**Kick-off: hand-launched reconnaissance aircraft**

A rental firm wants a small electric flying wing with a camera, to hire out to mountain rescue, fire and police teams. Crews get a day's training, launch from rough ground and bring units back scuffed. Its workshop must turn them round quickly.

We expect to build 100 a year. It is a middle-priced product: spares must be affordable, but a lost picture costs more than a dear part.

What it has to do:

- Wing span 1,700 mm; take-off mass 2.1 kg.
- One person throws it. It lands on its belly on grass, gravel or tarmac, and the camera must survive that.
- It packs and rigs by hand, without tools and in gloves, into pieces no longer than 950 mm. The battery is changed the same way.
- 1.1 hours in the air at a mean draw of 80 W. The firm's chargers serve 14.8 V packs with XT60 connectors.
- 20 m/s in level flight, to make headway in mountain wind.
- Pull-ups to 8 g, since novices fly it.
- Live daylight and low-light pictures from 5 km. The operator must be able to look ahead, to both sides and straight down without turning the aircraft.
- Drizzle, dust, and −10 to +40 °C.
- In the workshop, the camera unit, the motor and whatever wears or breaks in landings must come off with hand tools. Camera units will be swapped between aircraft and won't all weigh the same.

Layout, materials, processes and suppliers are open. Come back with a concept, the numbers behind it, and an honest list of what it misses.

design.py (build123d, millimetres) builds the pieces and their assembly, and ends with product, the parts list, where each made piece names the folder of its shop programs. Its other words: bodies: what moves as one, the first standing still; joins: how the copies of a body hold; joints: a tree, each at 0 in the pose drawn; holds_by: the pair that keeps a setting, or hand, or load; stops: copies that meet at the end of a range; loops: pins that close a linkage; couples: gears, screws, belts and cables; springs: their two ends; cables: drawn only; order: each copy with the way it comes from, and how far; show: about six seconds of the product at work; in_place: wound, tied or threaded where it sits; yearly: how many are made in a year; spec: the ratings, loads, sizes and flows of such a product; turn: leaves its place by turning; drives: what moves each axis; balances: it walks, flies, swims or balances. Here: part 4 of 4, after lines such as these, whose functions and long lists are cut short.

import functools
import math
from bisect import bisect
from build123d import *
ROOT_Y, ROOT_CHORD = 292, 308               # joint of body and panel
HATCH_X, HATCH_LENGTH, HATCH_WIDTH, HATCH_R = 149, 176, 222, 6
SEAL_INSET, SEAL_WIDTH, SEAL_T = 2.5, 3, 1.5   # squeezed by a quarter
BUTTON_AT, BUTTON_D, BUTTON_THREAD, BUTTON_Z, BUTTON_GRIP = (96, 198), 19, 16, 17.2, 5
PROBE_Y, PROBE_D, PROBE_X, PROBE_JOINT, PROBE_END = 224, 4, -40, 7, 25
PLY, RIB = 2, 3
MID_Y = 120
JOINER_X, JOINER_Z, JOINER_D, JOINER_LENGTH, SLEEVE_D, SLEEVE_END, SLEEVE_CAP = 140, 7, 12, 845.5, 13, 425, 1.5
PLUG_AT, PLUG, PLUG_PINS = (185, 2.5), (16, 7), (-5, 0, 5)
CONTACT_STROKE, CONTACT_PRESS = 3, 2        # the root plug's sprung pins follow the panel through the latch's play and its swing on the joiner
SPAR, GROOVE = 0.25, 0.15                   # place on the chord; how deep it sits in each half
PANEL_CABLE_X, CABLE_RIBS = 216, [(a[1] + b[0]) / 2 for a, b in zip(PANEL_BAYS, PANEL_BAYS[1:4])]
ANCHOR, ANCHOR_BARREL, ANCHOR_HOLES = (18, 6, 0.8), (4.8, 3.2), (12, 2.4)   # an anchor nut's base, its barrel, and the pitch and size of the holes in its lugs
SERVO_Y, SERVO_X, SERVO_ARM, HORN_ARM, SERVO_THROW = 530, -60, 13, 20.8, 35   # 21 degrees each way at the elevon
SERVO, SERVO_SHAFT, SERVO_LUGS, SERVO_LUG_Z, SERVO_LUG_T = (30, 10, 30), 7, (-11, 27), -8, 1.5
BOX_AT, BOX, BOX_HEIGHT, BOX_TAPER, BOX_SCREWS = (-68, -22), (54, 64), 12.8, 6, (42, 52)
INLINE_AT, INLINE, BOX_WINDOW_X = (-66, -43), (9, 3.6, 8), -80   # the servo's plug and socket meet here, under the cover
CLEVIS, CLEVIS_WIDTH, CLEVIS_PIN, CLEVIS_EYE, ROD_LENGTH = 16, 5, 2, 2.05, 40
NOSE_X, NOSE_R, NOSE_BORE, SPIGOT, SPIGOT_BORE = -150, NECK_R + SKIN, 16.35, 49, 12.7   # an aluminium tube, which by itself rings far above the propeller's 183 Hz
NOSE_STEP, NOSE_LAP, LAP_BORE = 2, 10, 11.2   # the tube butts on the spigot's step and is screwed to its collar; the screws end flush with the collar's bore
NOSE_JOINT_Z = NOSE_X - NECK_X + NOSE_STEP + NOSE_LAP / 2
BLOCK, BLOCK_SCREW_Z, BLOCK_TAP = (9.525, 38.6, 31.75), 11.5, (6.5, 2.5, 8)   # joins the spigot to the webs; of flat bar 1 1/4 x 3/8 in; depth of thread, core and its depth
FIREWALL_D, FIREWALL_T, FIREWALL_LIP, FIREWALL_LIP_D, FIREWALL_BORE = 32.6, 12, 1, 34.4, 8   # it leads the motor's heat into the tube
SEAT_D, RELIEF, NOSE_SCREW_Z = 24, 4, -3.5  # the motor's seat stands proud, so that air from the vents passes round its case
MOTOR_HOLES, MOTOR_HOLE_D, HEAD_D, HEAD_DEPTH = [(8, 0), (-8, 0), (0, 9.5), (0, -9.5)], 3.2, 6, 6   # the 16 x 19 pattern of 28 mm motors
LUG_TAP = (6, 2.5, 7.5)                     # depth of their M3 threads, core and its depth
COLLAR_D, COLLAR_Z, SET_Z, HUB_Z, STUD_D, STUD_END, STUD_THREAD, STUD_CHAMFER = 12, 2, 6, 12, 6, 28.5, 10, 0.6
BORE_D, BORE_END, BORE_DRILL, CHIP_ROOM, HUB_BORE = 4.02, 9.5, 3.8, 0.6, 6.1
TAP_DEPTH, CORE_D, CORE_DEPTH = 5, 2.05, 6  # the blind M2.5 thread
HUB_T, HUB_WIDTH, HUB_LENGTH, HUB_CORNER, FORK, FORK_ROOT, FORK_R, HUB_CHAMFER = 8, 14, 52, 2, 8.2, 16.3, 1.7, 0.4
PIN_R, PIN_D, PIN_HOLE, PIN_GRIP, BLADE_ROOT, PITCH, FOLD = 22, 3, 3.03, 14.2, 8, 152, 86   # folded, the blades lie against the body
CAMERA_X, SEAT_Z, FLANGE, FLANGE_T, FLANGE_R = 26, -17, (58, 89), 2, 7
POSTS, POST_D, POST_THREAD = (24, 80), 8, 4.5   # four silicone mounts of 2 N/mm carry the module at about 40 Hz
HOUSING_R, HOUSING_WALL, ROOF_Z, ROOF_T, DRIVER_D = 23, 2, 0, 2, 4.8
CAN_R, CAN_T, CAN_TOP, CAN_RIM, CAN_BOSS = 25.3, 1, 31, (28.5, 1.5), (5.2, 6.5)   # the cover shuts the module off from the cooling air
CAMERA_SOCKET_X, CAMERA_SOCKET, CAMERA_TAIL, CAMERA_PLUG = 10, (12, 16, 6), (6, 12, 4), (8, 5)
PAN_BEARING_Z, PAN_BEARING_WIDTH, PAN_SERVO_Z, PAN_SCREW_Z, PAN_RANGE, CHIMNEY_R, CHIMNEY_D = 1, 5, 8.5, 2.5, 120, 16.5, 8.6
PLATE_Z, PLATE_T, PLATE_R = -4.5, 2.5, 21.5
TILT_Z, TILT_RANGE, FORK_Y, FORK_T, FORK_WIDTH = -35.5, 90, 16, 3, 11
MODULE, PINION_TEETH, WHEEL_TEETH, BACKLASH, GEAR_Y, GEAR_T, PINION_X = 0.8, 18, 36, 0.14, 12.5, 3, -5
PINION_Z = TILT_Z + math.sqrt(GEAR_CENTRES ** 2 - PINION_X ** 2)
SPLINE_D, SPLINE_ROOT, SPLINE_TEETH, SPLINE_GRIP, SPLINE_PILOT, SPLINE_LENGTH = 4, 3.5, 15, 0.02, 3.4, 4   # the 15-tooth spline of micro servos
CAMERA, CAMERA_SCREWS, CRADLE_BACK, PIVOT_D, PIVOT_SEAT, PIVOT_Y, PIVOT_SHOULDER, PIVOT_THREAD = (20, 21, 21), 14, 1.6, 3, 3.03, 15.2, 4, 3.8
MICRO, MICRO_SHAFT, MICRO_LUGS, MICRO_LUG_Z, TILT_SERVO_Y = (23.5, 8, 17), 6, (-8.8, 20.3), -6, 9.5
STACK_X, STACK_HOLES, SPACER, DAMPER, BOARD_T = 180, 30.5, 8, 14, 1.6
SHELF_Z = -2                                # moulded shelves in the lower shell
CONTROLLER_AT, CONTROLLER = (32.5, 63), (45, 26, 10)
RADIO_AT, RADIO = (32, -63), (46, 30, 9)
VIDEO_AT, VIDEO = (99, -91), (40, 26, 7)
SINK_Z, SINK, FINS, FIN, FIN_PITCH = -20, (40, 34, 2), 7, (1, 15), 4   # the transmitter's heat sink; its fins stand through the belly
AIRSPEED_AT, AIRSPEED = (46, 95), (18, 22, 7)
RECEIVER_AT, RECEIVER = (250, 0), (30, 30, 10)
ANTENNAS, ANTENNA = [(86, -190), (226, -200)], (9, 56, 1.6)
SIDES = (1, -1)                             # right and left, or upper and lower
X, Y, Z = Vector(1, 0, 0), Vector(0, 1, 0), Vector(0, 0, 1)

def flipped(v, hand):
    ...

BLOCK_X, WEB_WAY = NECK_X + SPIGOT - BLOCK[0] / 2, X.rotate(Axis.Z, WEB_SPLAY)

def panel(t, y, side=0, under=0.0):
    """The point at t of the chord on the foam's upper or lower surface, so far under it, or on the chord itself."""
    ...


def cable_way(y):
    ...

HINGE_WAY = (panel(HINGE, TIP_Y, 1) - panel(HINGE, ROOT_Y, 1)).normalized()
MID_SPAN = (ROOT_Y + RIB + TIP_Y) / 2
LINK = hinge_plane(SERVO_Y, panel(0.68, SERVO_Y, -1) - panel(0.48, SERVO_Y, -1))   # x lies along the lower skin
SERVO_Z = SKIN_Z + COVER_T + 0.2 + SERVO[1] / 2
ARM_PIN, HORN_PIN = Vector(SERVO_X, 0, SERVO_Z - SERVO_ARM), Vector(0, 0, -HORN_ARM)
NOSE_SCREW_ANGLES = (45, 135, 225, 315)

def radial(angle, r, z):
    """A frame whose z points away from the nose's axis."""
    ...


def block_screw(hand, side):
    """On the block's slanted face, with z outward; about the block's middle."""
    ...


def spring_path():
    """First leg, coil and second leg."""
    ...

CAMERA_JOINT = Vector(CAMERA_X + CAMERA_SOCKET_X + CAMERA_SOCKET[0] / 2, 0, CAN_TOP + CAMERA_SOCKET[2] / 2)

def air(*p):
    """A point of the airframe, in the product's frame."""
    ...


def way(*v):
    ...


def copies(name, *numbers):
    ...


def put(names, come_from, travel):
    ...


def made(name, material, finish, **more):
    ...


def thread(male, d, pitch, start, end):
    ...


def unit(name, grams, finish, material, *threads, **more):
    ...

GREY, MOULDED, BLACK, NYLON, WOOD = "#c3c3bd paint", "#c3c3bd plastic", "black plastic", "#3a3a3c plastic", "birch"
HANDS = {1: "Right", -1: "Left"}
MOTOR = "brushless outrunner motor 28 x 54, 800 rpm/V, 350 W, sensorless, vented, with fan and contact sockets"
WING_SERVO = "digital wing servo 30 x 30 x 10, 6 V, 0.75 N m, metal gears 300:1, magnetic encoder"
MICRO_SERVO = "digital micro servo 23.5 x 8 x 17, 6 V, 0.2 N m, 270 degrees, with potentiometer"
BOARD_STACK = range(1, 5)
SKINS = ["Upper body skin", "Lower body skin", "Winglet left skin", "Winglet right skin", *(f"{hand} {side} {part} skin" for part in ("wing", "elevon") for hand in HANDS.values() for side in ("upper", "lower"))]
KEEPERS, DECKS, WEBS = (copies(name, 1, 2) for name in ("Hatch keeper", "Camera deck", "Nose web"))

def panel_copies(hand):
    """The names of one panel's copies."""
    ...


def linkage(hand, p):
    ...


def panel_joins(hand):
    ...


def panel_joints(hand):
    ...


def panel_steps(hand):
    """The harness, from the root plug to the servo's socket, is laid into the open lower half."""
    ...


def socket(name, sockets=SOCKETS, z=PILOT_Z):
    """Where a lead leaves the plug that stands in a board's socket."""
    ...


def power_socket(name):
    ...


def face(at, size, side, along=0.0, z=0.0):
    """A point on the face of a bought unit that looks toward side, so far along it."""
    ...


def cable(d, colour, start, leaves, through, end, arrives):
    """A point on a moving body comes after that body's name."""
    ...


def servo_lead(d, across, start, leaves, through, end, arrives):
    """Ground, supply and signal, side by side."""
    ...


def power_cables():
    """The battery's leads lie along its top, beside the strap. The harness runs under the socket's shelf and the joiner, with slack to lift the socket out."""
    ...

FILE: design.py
def signal_cables():
    """Under the camera's cover its leads have slack for the whole pan, and to plug them in with the cover off. From its plug they lie over the front wall, and pass the battery's left end."""
    chimney = lambda z, aft: ("camera yoke", (CAMERA_X + CHIMNEY_R + aft, 0, z))
    tail = lambda y: (CAMERA_X + CAMERA_SOCKET_X + 1, y, CAN_TOP - CAMERA_TAIL[2])
    plug = lambda y: CAMERA_JOINT + (CAMERA_PLUG[0], y, 0)
    tilt_servo_end, pan_servo_end = CAMERA_X + PINION_X + MICRO[0] - MICRO_SHAFT, CAMERA_X + MICRO_SHAFT
    ribbon, video_z = Vector(-1.1, 0.1, 1), SINK_Z + SINK[2]
    on_video = lambda dx, dy: (VIDEO_AT[0] + dx, VIDEO_AT[1] + dy, video_z + VIDEO[2])
    return [
        cable(1.6, "white", face(CONTROLLER_AT, CONTROLLER, X, 12), X, [(66, 76.4, 4), (80, 77.2, -6), (96, 76.6, -15), (132, 77, -16), (149, 78, -7), (160, 69, 10), (163, 42, 26)], socket("throttle"), -Z),
        cable(1.4, "grey", power_socket("link"), Z, [(179, -42, 17), (177.5, -35, 25)], socket("link"), -Z),
        cable(2, "red", power_socket("video"), Z, [(191, -50, 11), (166, -74, 15), (140, -84, 17), (120, -88, 9)], on_video(12, 2), -Z),
        cable(1.2, "yellow", ("camera", (CAMERA_X + CAMERA[0] / 2, 0, TILT_Z)), X,
              [chimney(TILT_Z + 6.5, 1.5), chimney(PLATE_Z - 2, 1.6), chimney(ROOF_Z + 5, 1.6), (45, 7, 11), (40, 17, 14), (29, 22, 16), (19, 20, 19), (16, 14, 21), (20, 9, 22), (28, 7, 22), (34.5, 5, 22.5)], tail(4), Z),
        *servo_lead(0.8, ribbon, ("camera yoke", (tilt_servo_end, -1, PINION_Z - 2)), X + Z,
                    [chimney(PLATE_Z - 2, -0.9), chimney(ROOF_Z + 5, -0.9), (41, 6, 9), (36, 15, 10), (26, 18, 10.5), (18, 15, 13), (19, 9, 16), (28, 8, 17), (35, 7, 17.5), (38, 2, 21.5)], tail(0), Z),
        *servo_lead(0.8, ribbon, (pan_servo_end, -2.5, PAN_SERVO_Z + 13), X,
                    [(39, -5, 19.5), (40, -12, 18), (33, -18, 18), (24, -17, 19), (22, -11, 21), (29, -8.5, 22), (35, -6.5, 22.8)], tail(-4), Z),
        cable(1.2, "yellow", plug(5), X, [(57, 1, 35), (59.5, -12, 35), (59.5, -38, 33.5), (59.5, -55, 28.5), (61, -68, 19), (70, -79, 9), (84, -87, 1)], on_video(-10, 2), -Z),
        *servo_lead(0.8, ribbon, plug(0) + X * 0.9, X, [(56, -4, 33), (58, -14, 31.5), (58, -38, 29.5), (58, -54, 25.5), (61, -66.5, 16), (82, -72, 16), (122, -73, 18), (140, -62, 20), (152, -46, 14)],
                    power_socket("tilt"), -Z),
        *servo_lead(0.8, ribbon, plug(-5) + X * 0.9, X, [(55, -9, 31), (57, -18, 27), (58, -38, 25), (58, -53, 22.4), (60, -66, 11.5), (80, -77, 12), (124, -78, 19), (145, -66, 21), (160, -47, 14)],
                    power_socket("pan"), -Z),
        cable(2, "blue", face(RADIO_AT, RADIO, X, -8, 0.5), X, [(100, -72, 7), (126, -68, 12), (140, -70, 16), (168, -60, 23), (192, -38, 26)], socket("radio"), -Z),
        cable(1.4, "black", face(RADIO_AT, RADIO, X, -12), X, [(92, -77, 6), (120, -81, 9), (131, -88, 12), (140, -92, 16), (164, -97, 11), (186, -105, 5), (206, -112, 2.5), (220, -122, 1.4), (225, -150, 0.6)],
              face(ANTENNAS[1], ANTENNA, Y, 0, SHELF_Z), -Y),
        cable(1.4, "black", face(VIDEO_AT, VIDEO, -Y, 0, video_z + 2), -Y, [(97, -MID_Y, -7.5)], face(ANTENNAS[0], ANTENNA, Y, 0, SHELF_Z), -Y),
        cable(2, "green", face(AIRSPEED_AT, AIRSPEED, X, 6, 2), X, [(68, 102, 5.5), (86, 109, 2), (112, 109, -1), (132, 107.5, -3), (149, 103, -2), (168, 84, 10), (181, 42, 26)], socket("airspeed"), -Z),
        cable(2, "red", Vector(*BUTTON_AT, BUTTON_Z - 14) - Y * 6, -Y, [(99, 140, 3), (108, 121, 2), (121, 113, -1.5), (132, 112, -3), (151, 107, -2), (178, 84, 6), (201, 50, 12), (208, 30, 11)],
              power_socket("arming"), -Z),
        cable(1.8, "violet", face(RECEIVER_AT, RECEIVER, -X, 0, SHELF_Z - 2), -X, [(224, 0, 7), (217, 0, 20), (208, 0, 25)], socket("position"), -Z),
        *(cable(3, "clear", (PROBE_END + 9, PROBE_Y + 2.5 * k, 0), X, [(43 + 2 * k, 219.5 + 2 * k, 0.5), (47 + 2.5 * k, 204, 1), (47 + 2.5 * k, MID_Y + 1, 4.6)],
                face(AIRSPEED_AT, AIRSPEED, Y, 2.5 * k, 1.5), -Y) for k in SIDES)]


def servo_cables(hand):
    """From the power board to the socket in the root, from the panel's plug to the socket in the servo's box, and from the plug there to the servo."""
    on = lambda *p: flipped(p, hand)
    frame = lambda x, y: flipped(LINK.from_local_coords((x, y, SERVO_Z)), hand)
    aft, up = flipped(LINK.x_dir, hand), flipped(LINK.z_dir, hand)
    from_board = [(213, 17, 12), (216, 36, 16), (209, 68, 9)] if hand > 0 else [(204, -47, 9), (203, -68, 8)]
    ribs = [flipped(cable_way(y + step), hand) for y in CABLE_RIBS for step in (-7, 7)]
    (x, y), case_side = INLINE_AT, SERVO_X + SERVO_SHAFT
    return [*servo_lead(1.1, X, power_socket(f"{HANDS[hand].lower()} servo"), Z, [*from_board, on(194, 98, 2), on(PLUG_AT[0], MID_Y, PLUG_AT[1])], on(PLUG_AT[0], ROOT_Y - 10, PLUG_AT[1]), Y * hand),
            *servo_lead(1.1, up, on(PLUG_AT[0], ROOT_Y + 10, PLUG_AT[1]), Y * hand, [*ribs, frame(BOX_WINDOW_X - 1, BOX_AT[1] - BOX[1] / 2), frame(BOX_WINDOW_X - 0.5, y - 3)], frame(x - INLINE[0], y), aft),
            *servo_lead(1.1, up, frame(x + INLINE[0], y), aft, [frame(case_side + 5, y + 2.5), frame(case_side + 6, y + 10)], frame(case_side, y + 13), -aft)]


product = {
    "name": "Flying wing reconnaissance UAV (fixed-wing aircraft)",
    "yearly": 100,
    "pieces": {
        **{k: v for name in ("Lower shell", "Upper shell", "Right upper wing panel", "Right lower wing panel", "Left upper wing panel", "Left lower wing panel",
                             "Right elevon", "Left elevon") for k, v in made(name, "foam", MOULDED).items()},
        **{k: v for name in ("Right winglet", "Left winglet") for k, v in made(name, "foam", MOULDED, folder="winglet").items()},
        **{k: v for name in SKINS for k, v in made(name, "fabric", GREY).items()},
        **{k: v for name in ("Mid rib", "Front bay wall", "Rear bay wall", "Battery floor", "Avionics tray", "Camera deck", "Spar", "Sleeve rib", "Hatch keeper")
           for k, v in made(name, "plywood", WOOD).items()},
        **{k: v for name in ("Body rib", "Panel rib", "Tip rib") for k, v in made(name, "plywood", GREY).items()},
        **{k: v for name in ("Hatch", "Spinner", "Right servo cover", "Left servo cover", "Elevon horn", "Horn seat", "Dome bezel") for k, v in made(name, "PA12", GREY).items()},
        **{k: v for name in ("Wing latch", "Right servo frame", "Left servo frame", "Camera housing", "Camera yoke", "Camera cradle", "Battery sled", "Socket shelf", "Keel anchor")
           for k, v in made(name, "PA12", NYLON).items()},
        **made("Vent grille", "PA12", "#59604f paint"),
        **made("Camera cover", "PA12", "#3a3a3c paint"),
        **made("Keel", "PA12", MOULDED),
        **made("Winglet shoe", "PA12", MOULDED),
        **made("Nose fairing", "aluminium 6061-T6", GREY),
        **made("Nose spigot", "aluminium 6061-T6", "aluminium",
               threads=[thread(False, 3, 0.5, *((radial(a, r, NOSE_JOINT_Z).position) for r in (FIREWALL_D / 2, LAP_BORE))) for a in NOSE_SCREW_ANGLES]),
        **made("Nose web", "aluminium 6061-T6", "aluminium"),
        **made("Nose block", "aluminium 6061-T6", "aluminium",
               threads=[thread(False, 3, 0.5, at.origin, at.offset(-BLOCK_TAP[0]).origin) for at in (block_screw(h, s) for h in SIDES for s in SIDES)]),
        **made("Tilt spring", "stainless spring steel 301", "steel"),
        **made("Dome gasket", "foam", "black rubber"),
        **made("Cover gasket", "foam", "black rubber"),
        **made("Hinge strip", "PET", GREY, flexible=True),
        **made("Firewall", "aluminium 6061-T6", "aluminium",
               threads=[thread(False, 3, 0.5, *((radial(a, r, NOSE_SCREW_Z).position) for r in (FIREWALL_D / 2, FIREWALL_D / 2 - LUG_TAP[0]))) for a in NOSE_SCREW_ANGLES]),
        **made("Propeller adapter", "stainless steel 303", "steel",
               threads=[thread(True, STUD_D, 1, (0, 0, STUD_END), (0, 0, STUD_END - STUD_THREAD)), thread(False, 2.5, 0.45, (0, 0, STUD_END), (0, 0, STUD_END - TAP_DEPTH)),
                        thread(False, 3, 0.5, (0, COLLAR_D / 2, SET_Z), (0, BORE_D / 2, SET_Z))]),
        **made("Propeller hub", "aluminium 7075-T6", "aluminium"),
        **made("Tilt pinion", "acetal (POM)", "white plastic"),
        **made("Tilt wheel", "acetal (POM)", "white plastic"),
        **made("Power board", "FR4", "green"),
        **made("Autopilot board", "FR4", "green"),
        "Hatch seal": unit(f"self-adhesive soft foam tape {SEAL_WIDTH} x {SEAL_T}", 0.5, "black rubber", "foam"),
        "Spar cap": unit("pultruded carbon fibre strip 3 x 0.8 x 570", 2.1, BLACK, "carbon fibre"),
        "Joiner": unit(f"carbon fibre tube 12 x 10 x {JOINER_LENGTH}", 45, BLACK, "carbon fibre"),
        "Centre sleeve": unit("glass-epoxy sleeve tube 13 x 12.1 x 584", 19, "#b9b27a plastic", "glass fibre"),
        "Panel sleeve": unit("glass-epoxy sleeve tube 13 x 12.1 x 133 with end cap", 4.3, "#b9b27a plastic", "glass fibre"),
        "Locating peg": unit("carbon fibre rod 5 x 28", 0.9, BLACK, "carbon fibre"),
        "Winglet screw": {"bought": "ISO10642 M3x10", "material": "stainless steel 304", "finish": GREY},
        "Winglet nut": unit("two-lug anchor nut M3, 18 x 6, stainless", 0.8, "steel", "stainless steel 304", thread(False, 3, 0.5, (0, 0, 0), (0, 0, ANCHOR_BARREL[1]))),
        "Root socket": unit("wing connector, 3 gold-plated contact pads, 5 A", 1.6, "green plastic", "PA6"),
        "Root plug": unit(f"wing connector, 3 gold-plated spring pins, stroke {CONTACT_STROKE} mm, 5 A", 1.6, "green plastic", "PA6"),
        "Servo socket": unit("keyed servo connector, 3-pole socket, 3 A", 0.5, BLACK, "PA6"),
        "Servo plug": unit("keyed servo connector, 3-pole plug, 3 A", 0.4, BLACK, "PA6"),
        "Elevon servo": unit(WING_SERVO, 21, "#8c1c1c paint", "aluminium"),
        "Servo arm": unit(WING_SERVO, 2, BLACK, "PA6-GF30"),
        "Clevis": unit("M2 clevis, stainless", 1.3, "steel", "stainless steel 304", thread(False, 2, 0.4, (CLEVIS, 0, 0), (CLEVIS - 8, 0, 0))),
        "Clevis pin": unit("hardened stainless clevis pin 2 x 6.3 with head and groove, 5.1 grip", 0.19, "steel", "stainless steel 420"),
        "Clevis pin clip": {"bought": "DIN6799 1.5", "material": "stainless spring steel 301"},
        "Pushrod": {"bought": "ROD M2x40", "material": "stainless steel 304"},
        "Lock nut": {"bought": "ISO4032 M2", "material": "stainless steel 304"},
        "Motor stator": unit(MOTOR, 82, "#202226 paint", "aluminium", *(thread(False, 3, 0.5, (*at, 0), (*at, -5)) for at in MOTOR_HOLES)),
        "Motor rotor": unit(MOTOR, 47, "steel", "steel"),
        "Motor plug": unit("3-pole motor plug, 3.5 mm contacts, 60 A", 3.5, "#e0b020 plastic", "PA6"),
        "Propeller blade": unit("folding propeller blade 10 x 6 in, glass-filled nylon, 8 mm root", 6, BLACK, "PA6-GF30"),
        "Blade pin": unit("hardened stainless blade pin 3 x 16 with head and groove, 14.2 grip", 1, "steel", "stainless steel 420"),
        "Blade pin clip": {"bought": "DIN6799 2.3", "material": "stainless spring steel 301"},
        "Propeller nut": {"bought": "ISO7040 M6", "material": "stainless steel 304"},
        "Set screw": {"bought": "ISO4026 M3x4", "material": "stainless steel 304"},
        "Motor screw": {"bought": "ISO7380 M3x10", "material": "stainless steel 304"},
        "Nose screw": {"bought": "ISO7380 M3x6", "material": "stainless steel 304"},
        "Spinner screw": {"bought": "ISO10642 M2.5x6", "material": "stainless steel 304"},
        "Frame screw": {"bought": "ISO7380 M3x6", "material": "stainless steel 304"},
        "Pivot pin": unit("thread-forming shoulder screw M2, shoulder 3 x 4, stainless", 0.5, "steel", "stainless steel 304", thread(True, 2, -0.4, (0, 0, 0), (0, 0, -PIVOT_THREAD))),
        "Pinion screw": {"bought": "ISO7045 M2x4", "material": "stainless steel 304"},
        "Pinion washer": {"bought": "ISO7089 M2", "material": "stainless steel 304"},
        "Camera screw": {"bought": "ISO7045 M2x6", "material": "stainless steel 304"},
        "Short screw": {"bought": "TAPPING 2.2x6.5", "material": "stainless steel 304"},
        "Long screw": {"bought": "TAPPING 2.2x9.5", "material": "stainless steel 304"},
        "Camera post": unit("silicone vibration mount 8 x 15, 2 N/mm, two M3 sockets", 1.9, "#3a78c0 rubber", "silicone",
                            *(thread(False, 3, 0.5, (0, 0, z), (0, 0, z + side * POST_THREAD)) for z, side in ((0, 1), (-PLY - SEAT_Z, -1)))),
        "Camera breather": unit("self-adhesive vent 10, ePTFE membrane on a polyester carrier, IP67", 0.03, "white plastic", "PET"),
        "Camera socket": unit("sealed keyed connector IP67, 10-pole panel socket, 2 A", 1.8, BLACK, "PA6"),
        "Camera plug": unit("sealed keyed connector IP67, 10-pole plug, 2 A", 1.4, BLACK, "PA6"),
        "Board spacer": unit("hexagon spacer M3 x 8, aluminium", 0.45, "aluminium", "aluminium", thread(False, 3, 0.5, (0, 0, 0), (0, 0, SPACER))),
        "Board damper": unit("rubber vibration mount 6 x 14, M3 stud and socket", 1.2, "#d8c020 plastic", "brass",
                             thread(True, 3, 0.5, (0, 0, 0), (0, 0, -5)), thread(False, 3, 0.5, (0, 0, DAMPER), (0, 0, DAMPER - 5.5))),
        "Pan bearing outer ring": {"bought": "BEARING 6800"},
        "Pan bearing inner ring": {"bought": "BEARING 6800"},
        "Tilt bearing outer ring": {"bought": "BEARING 683"},
        "Tilt bearing inner ring": {"bought": "BEARING 683"},
        "Camera servo": unit(MICRO_SERVO, 8, "#8c1c1c paint", "aluminium"),
        "Camera servo shaft": unit(MICRO_SERVO, 0.9, "steel", "steel", thread(False, 2, 0.4, (0, 0, SPLINE_LENGTH), (0, 0, SPLINE_LENGTH - 5))),
        "Camera": unit("daylight and low-light camera core 21 x 21 with lens, 5 V 1 W", 30, BLACK, "aluminium",
                       *(thread(False, 2, 0.4, (CAMERA[0] / 2, h * CAMERA_SCREWS / 2, 0), (CAMERA[0] / 2 - 5, h * CAMERA_SCREWS / 2, 0)) for h in SIDES)),
        "Dome window": unit("hard-coated optical polycarbonate dome 48 with skirt and flange, anti-fog inside", 10.8, "clear", "PC"),
        "Battery": unit("lithium polymer battery 4S 14.8 V 7.8 Ah, 115 Wh, with protection board and thermistor", 720, "#27407a plastic", "lithium polymer"),
        "Battery strap": unit("hook-and-loop strap 20 wide", 4, "#c0281e plastic", "fabric", flexible=True),
        "Battery socket": unit("XT60 panel connector, 60 A", 5, "#e0b020 plastic", "PA6"),
        "Battery plug": unit("XT60 cable connector, 60 A", 4, "#e0b020 plastic", "PA6"),
        "Motor controller": unit("sensorless motor controller (ESC) 4S 40 A with brake", 38, "#b02020 plastic", "FR4"),
        "Command radio": unit("radio modem 868 MHz 1 W, 5 V", 16, "aluminium", "FR4"),
        "Video transmitter": unit("video transmitter 2.4 GHz 0.5 W, 7 to 20 V, with 5 V camera output", 14, "#30507a paint", "FR4"),
        "Heat sink": unit("extruded aluminium heat sink 40 x 34 x 17, black anodised, with thermal tape", 18.7, "#202226 paint", "aluminium"),
        "Airspeed sensor": unit("differential pressure sensor module, I2C, 5 V", 4, "green plastic", "FR4"),
        "Satellite receiver": unit("GNSS receiver with patch antenna and compass, 5 V", 14, "#d8cfb8 plastic", "FR4"),
        "Video antenna": unit("strip dipole antenna 2.4 GHz", 2, BLACK, "FR4"),
        "Command antenna": unit("strip antenna 868 MHz", 2, BLACK, "FR4"),
        "Airspeed probe": unit("plug-in pitot-static tube 4 mm", 2, "aluminium", "aluminium"),
        "Probe socket": unit("socket with O-rings for a plug-in pitot-static tube 4 mm", 1, "aluminium", "aluminium"),
        "Arming button": unit("sealed push button switch 16 mm, latching, 24 V 1 A, with red ring lamp", 7, BLACK, "PA6", thread(True, BUTTON_THREAD, 1, (0, 0, 0), (0, 0, -11))),
        "Button nut": unit("panel nut M16 x 1", 1, BLACK, "PA6", thread(False, BUTTON_THREAD, 1, (0, 0, 0), (0, 0, 2.5))),
    },
    # Every metric screw has a locking patch on its thread, which its standard's name can't say
    "bodies": {
        "airframe": ["Lower shell-1"],
        "propeller": ["Motor rotor-1", "Propeller adapter-1", "Set screw-1", "Propeller hub-1", "Propeller nut-1", *copies("Blade pin", 1, 2), *copies("Blade pin clip", 1, 2), "Spinner-1", "Spinner screw-1"],
        "first blade": ["Propeller blade-1"],
        "second blade": ["Propeller blade-2"],
        **{f"{c['side']} {name}": names for c in map(panel_copies, SIDES)
           for name, names in (("servo arm", [c["arm"]]), ("pushrod", [c["rod"], *c["nuts"], *c["clevises"], *c["pins"], *c["clips"]]),
                               ("elevon", [c["elevon"], c["elevon_top"], c["elevon_bottom"], c["horn"], c["horn_seat"], *c["horn_screws"]]))},
        "camera yoke": ["Camera yoke-1", "Pan bearing inner ring-1", "Camera servo shaft-1", "Camera screw-1", "Camera servo-2", *copies("Short screw", 15, 16), *copies("Tilt bearing outer ring", 1, 2),
                        "Tilt spring-1"],
        "camera": ["Camera cradle-1", "Camera-1", "Tilt wheel-1", *copies("Camera screw", 2, 3), *copies("Tilt bearing inner ring", 1, 2), *copies("Pivot pin", 1, 2)],
        "tilt pinion": ["Tilt pinion-1", "Camera servo shaft-2", "Pinion washer-1", "Pinion screw-1"],
    },
    "joins": [
        *([name, "Lower shell-1", "glue"] for name in ("Upper shell-1", "Lower body skin-1", "Nose spigot-1", *copies("Keel anchor", 1, 2), "Front bay wall-1", "Rear bay wall-1", "Avionics tray-1", "Probe socket-1",
                                                       "Heat sink-1", "Video antenna-1", "Command antenna-1")),
        *([name, "Upper shell-1", "glue"] for name in ("Upper body skin-1", "Lower body skin-1", "Nose spigot-1", "Hatch seal-1", "Vent grille-1", "Button nut-1", *KEEPERS, *WEBS)),
        *([name, "Nose block-1", "glue"] for name in ("Nose spigot-1", *WEBS)),
        *(["Hatch-1", keeper, "snap"] for keeper in KEEPERS),
        *([name, "Front bay wall-1", "glue"] for name in ("Battery floor-1", "Socket shelf-1", *DECKS, *WEBS)),
        *([name, "Rear bay wall-1", "glue"] for name in ("Battery floor-1", "Socket shelf-1", "Avionics tray-1")),
        # these five units sit on double-sided tape, and are peeled off through the hatch
        ["Motor controller-1", DECKS[0], "glue"], ["Airspeed sensor-1", DECKS[0], "glue"], ["Command radio-1", DECKS[1], "glue"],
        ["Video transmitter-1", "Heat sink-1", "glue"], ["Satellite receiver-1", "Lower shell-1", "glue"],
        ["Motor plug-1", "Motor stator-1", "press"], ["Airspeed probe-1", "Probe socket-1", "press"],   # held by sprung contacts or O-rings and pulled by hand
        ["Battery plug-1", "Battery socket-1", "press"], ["Camera plug-1", "Camera socket-1", "press"],   # held by sprung contacts and pulled by hand
        ["Camera socket-1", "Camera cover-1", "glue"], ["Camera breather-1", "Camera cover-1", "glue"],
        ["Battery strap-1", "Battery-1", "tie"], ["Battery strap-1", "Battery floor-1", "tie"],   # drawn tight and closed by its hooks and loops
        *([f"Blade pin clip-{n}", f"Blade pin-{n}", "snap"] for n in (1, 2)),
        ["Pan bearing outer ring-1", "Camera housing-1", "glue"], ["Pan bearing inner ring-1", "Camera yoke-1", "press"],
        *([f"Tilt bearing outer ring-{n}", "Camera yoke-1", "glue"] for n in (1, 2)),
        ["Camera yoke-1", "Camera servo shaft-1", "press"], ["Tilt pinion-1", "Camera servo shaft-2", "press"],
        *panel_joins(1), *panel_joins(-1),
    ],
    "joints": [
        {"name": "propeller", "type": "hinge", "on": "airframe", "moves": "propeller", "at": air(NOSE_X, 0, 0), "axis": [-1, 0, 0]},
        *({"name": name, "type": "hinge", "on": "propeller", "moves": name, "at": air(NOSE_X - HUB_Z - HUB_T / 2, h * PIN_R, 0), "axis": [0, 0, -h], "range": [0, FOLD], "holds_by": "load"}
          for name, h in (("first blade", 1), ("second blade", -1))),
        *panel_joints(1), *panel_joints(-1),
        {"name": "camera pan", "type": "hinge", "on": "airframe", "moves": "camera yoke", "at": air(CAMERA_X, 0, PAN_BEARING_Z + 2.5), "axis": [0, 0, 1], "range": [-PAN_RANGE, PAN_RANGE]},
        {"name": "camera tilt", "type": "hinge", "on": "camera yoke", "moves": "camera", "at": air(CAMERA_X, 0, TILT_Z), "axis": [0, -1, 0], "range": [0, TILT_RANGE]},
        {"name": "tilt pinion", "type": "hinge", "on": "camera yoke", "moves": "tilt pinion", "at": air(CAMERA_X + PINION_X, TILT_SERVO_Y, PINION_Z), "axis": [0, -1, 0]},
    ],
    "stops": [{"joint": name, "at": 0, "between": [f"Propeller blade-{n}", "Propeller hub-1"]} for n, name in ((1, "first blade"), (2, "second blade"))],
    "loops": [{"between": [f"{HANDS[h].lower()} pushrod", f"{HANDS[h].lower()} elevon"], "at": linkage(h, HORN_PIN), "axis": way(flipped(HINGE_WAY, h))} for h in SIDES],
    "couples": [{"follows": "tilt pinion", "drive": "camera tilt", "ratio": -WHEEL_TEETH / PINION_TEETH, "between": ["Tilt pinion-1", "Tilt wheel-1"]}],
    "springs": [{"copy": "Tilt spring-1", "from": ["camera yoke", air(spring_path()[0] @ 0 + (CAMERA_X, 0, TILT_Z))], "to": ["camera", air(spring_path()[-1] @ 1 + (CAMERA_X, 0, TILT_Z))]}],
    "drives": [
        {"joint": "propeller", "by": ["Motor stator-1", "Motor rotor-1"], "rated": 0.25, "peak": 0.35, "speed": 66000, "brake": False},
        *({"joint": f"{c['side']} servo", "by": [c["servo"], c["arm"]], "rated": 0.3, "peak": 0.75, "speed": 400, "brake": False} for c in map(panel_copies, SIDES)),
        {"joint": "camera pan", "by": ["Camera servo-1", "Camera servo shaft-1"], "rated": 0.07, "peak": 0.2, "speed": 120, "brake": False},
        {"joint": "camera tilt", "by": ["Camera servo-2", "Camera servo shaft-2"], "rated": 0.12, "peak": 0.35, "speed": 60, "brake": False},
    ],
    "balances": True,   # it flies, and has no legs: on the ground it lies on its keel and one wing tip
    # Rails: battery 14.8 V, 30 A through the XT60 plug, which isolates everything, to the power board (shunt, TVS); the pack's own protection board cuts off a short.
    #   14.8 V, 24 A through the power board's arming switch (a 280 A transistor) and its lugs to the motor controller (40 A); 14.8 V, 0.6 A, fused, to the video transmitter.
    #   Three 6 V rails of 3 A, each from a current-limited converter of its own: left elevon servo (1.75 A at stall), right elevon servo, and both camera servos (1.4 A).
    #   5 V, 3 A converter (1.1 A: autopilot, radio, sensors) over the link, a flat cable of ten AWG 24 cores, which carries no servo current; 3.3 V, 0.2 A on the autopilot.
    # Motor: three phases from the motor controller, which commutates without sensors and brakes it, to the plug on the motor's back; throttle lead from the autopilot.
    # Elevon servos (encoder inside): power board, root socket, root plug, servo socket, servo plug. Pan and tilt servos (potentiometer inside): power board, camera plug and socket,
    #   the tilt lead through the yoke's chimney. The four servo pulses come from the autopilot over the link.
    # Camera: 5 V and video over one lead through the chimney, socket and plug to the video transmitter, and coax from there to its antenna.
    # Command radio and satellite receiver: serial ports of the autopilot, coax to the antenna. Airspeed sensor: I2C, and two hoses to the probe.
    # Arming button: holds the arming switch on; open, or with its lead broken, the motor controller is dead while the servos stay live. Its lamp is fed from the
    #   controller's side, and so shows that the propeller can run; the autopilot reads the same, and gives no throttle if it finds the aircraft armed at power-up.
    "cables": [*power_cables(), *signal_cables(), *servo_cables(1), *servo_cables(-1)],
    "order": [
        *({"group": f"{c['side']} body rib", "steps": [{"put": [c["body_rib"]]}, put([c["latch"], c["socket"]], -Y * h, 15), put(c["latch_screws"], Y * h, 12)]} for h in SIDES for c in [panel_copies(h)]),
        {"group": "nose", "steps": [
            {"put": ["Nose block-1"]}, put("Nose spigot-1", -X, 15),
            *(put(names, flipped(Z.cross(WEB_WAY), h), 10) for h, n in ((1, 0), (-1, 1)) for names in (WEBS[n], copies("Nose screw", 5 + 2 * n, 6 + 2 * n), DECKS[n]))]},
        {"group": "frame", "steps": [
            {"put": ["Front bay wall-1"]}, put(["Battery floor-1", "Socket shelf-1"], X, 10), put("Rear bay wall-1", X, 10), put("Avionics tray-1", X, 10), put("@nose", -X, 10),
            put("Mid rib-1", Y, 10), put("Mid rib-2", -Y, 10), put("Centre sleeve-1", Y, 430), put("@right body rib", Y, 45), put("@left body rib", -Y, 45),
            put(copies("Camera post", 1, 2, 3, 4), -Z, 20), put(copies("Frame screw", 1, 2, 3, 4), Z, 10), put(["Motor controller-1", "Command radio-1", "Airspeed sensor-1"], Z, 25),
            put(copies("Board spacer", *BOARD_STACK), Z, 20), put(copies("Frame screw", 9, 10, 11, 12), -Z, 10), put("Power board-1", Z, 35), put(copies("Board damper", *BOARD_STACK), Z, 20),
            put("Autopilot board-1", Z, 20), put(copies("Frame screw", 13, 14, 15, 16), Z, 10)]},
        {"group": "top", "steps": [{"put": ["Upper shell-1"]}, put("Upper body skin-1", Z, 60), put(["Button nut-1", *KEEPERS], -Z, 20), put(["Vent grille-1", "Hatch seal-1", "Arming button-1"], Z, 25)]},
        {"group": "motor", "steps": [{"put": ["Firewall-1"]}, put(["Motor stator-1", "Motor rotor-1"], X, 20), put(copies("Motor screw", 1, 2, 3, 4), -X, 18), put("Motor plug-1", X, 8)]},
        {"group": "blades", "steps": [{"put": ["Propeller hub-1"]}, put("Propeller blade-1", Y, 15), put("Propeller blade-2", -Y, 15),
                                      put("Blade pin-1", Z, 18), put("Blade pin-2", -Z, 18), put(copies("Blade pin clip", 1, 2), -X, 8)]},
        {"group": "cradle", "steps": [{"put": ["Camera cradle-1"]}, put("Camera-1", -X, 25), put(copies("Camera screw", 2, 3), X, 10), put("Tilt wheel-1", Y, 8), put("Tilt spring-1", -Y, 8)]},
        {"group": "tilt drive", "steps": [{"put": ["Camera servo-2", "Camera servo shaft-2"]}, put("Tilt pinion-1", Y, 8), put("Pinion washer-1", Y, 8), put("Pinion screw-1", Y, 8)]},
        {"group": "yoke", "steps": [{"put": ["Camera yoke-1"]}, *(put([f"Tilt bearing outer ring-{n}", f"Tilt bearing inner ring-{n}"], Y * h, 6) for n, h in ((1, 1), (2, -1)))]},
        {"group": "cover", "steps": [{"put": ["Camera cover-1"]}, put(["Camera socket-1", "Camera breather-1"], Z, 10)]},
        {"group": "camera module", "steps": [
            {"put": ["Camera housing-1"]}, put(["Pan bearing outer ring-1", "Pan bearing inner ring-1"], -Z, 40), put("@yoke", -Z, 45),
            put(["Camera servo-1", "Camera servo shaft-1"], Z, 15), put(copies("Short screw", 13, 14), Z, 12), put("Camera screw-1", -Z, 45),
            put("@tilt drive", -Z, 40), put(copies("Short screw", 15, 16), -Y, 35), put("@cradle", -Z, 30), put("Pivot pin-1", Y, 25), put("Pivot pin-2", -Y, 25),
            put("Cover gasket-1", Z, 50), put("@cover", Z, 50), put("Dome gasket-1", -Z, 35), put("Dome window-1", -Z, 35), put("Dome bezel-1", -Z, 45), put(copies("Long screw", 5, 6, 7, 8), -Z, 12)]},
        *panel_steps(1), *panel_steps(-1),
        {"put": ["Lower shell-1"]},
        put("Lower body skin-1", -Z, 40),
        put(copies("Keel anchor", 1, 2), Z, 20),
        put("@frame", Z, 50),
        put(["Probe socket-1", "Heat sink-1", "Satellite receiver-1", "Video antenna-1", "Command antenna-1"], Z, 30),
        put("Video transmitter-1", Z, 30),
        put("@top", Z, 50),
        put("Keel-1", -Z, 10), put(copies("Long screw", 11, 12, 13, 14), Z, 15),
        put("Nose fairing-1", -X, 15),
        *(put(f"Nose screw-{n}", Vector(0, math.cos(math.radians(a)), -math.sin(math.radians(a))), 10) for n, a in enumerate(NOSE_SCREW_ANGLES, 9)),
        put("@motor", -X, 80),
        *(put(f"Nose screw-{n}", Vector(0, math.cos(math.radians(a)), -math.sin(math.radians(a))), 10) for n, a in enumerate(NOSE_SCREW_ANGLES, 1)),
        put("@camera module", -Z, 125),
        put(copies("Frame screw", 5, 6, 7, 8), -Z, 15),
        {"put": ["Camera plug-1"], "path": [[35, 0, 0], [0, 0, 35]]},
        put("Battery socket-1", Z, 45), put(copies("Long screw", 9, 10), Z, 15),
        put("Airspeed probe-1", -X, 25),
        put("Joiner-1", Y, 730),
        put("@right panel", Y, 140),
        put("@left panel", -Y, 140),
        put("Propeller adapter-1", -X, 15), put("Set screw-1", -Z, 10), put("@blades", -X, 20), put("Propeller nut-1", -X, 12), put("Spinner-1", -X, 30), put("Spinner screw-1", -X, 18),
        put("Battery sled-1", Z, 90),
        put("Battery-1", Z, 90),
        {"put": ["Battery strap-1"], "in_place": "tied"},
        put("Battery plug-1", Z, 40),
        {"put": ["Hatch-1"], "turn": {"at": air(HATCH_X - HATCH_LENGTH / 2, 0, 57), "axis": [0, -1, 0], "angle": 7}, "path": [[4, 0, 0.5], [0, 0, 40]]},
    ],
    "show": [
        {"move": {"right servo": -SERVO_THROW, "left servo": -SERVO_THROW, "propeller": 720}, "seconds": 1.2},
        {"move": {"right servo": SERVO_THROW, "left servo": -SERVO_THROW, "propeller": 2160, "camera tilt": 45, "camera pan": 110}, "seconds": 1.4},
        {"move": {"right servo": -SERVO_THROW, "left servo": SERVO_THROW, "propeller": 3600, "camera tilt": TILT_RANGE, "camera pan": -110}, "seconds": 1.4},
        {"move": {"right servo": 0, "left servo": 0, "propeller": 4320, "camera tilt": 0, "camera pan": 0}, "seconds": 1.2},
        {"move": {"first blade": FOLD, "second blade": FOLD}, "seconds": 0.8},
    ],
    "spec": {"grams": 2100, "size": [None, 1700, None], "volts": 14.8, "watts": 80, "run_hours": 1.1, "use": "outdoor",
             "loads": [{"on": panel_copies(h)["spar"], "newtons": 56, "way": [0, 0, 1], "at": air(flipped(panel(SPAR, MID_SPAN), h))} for h in SIDES]},
}
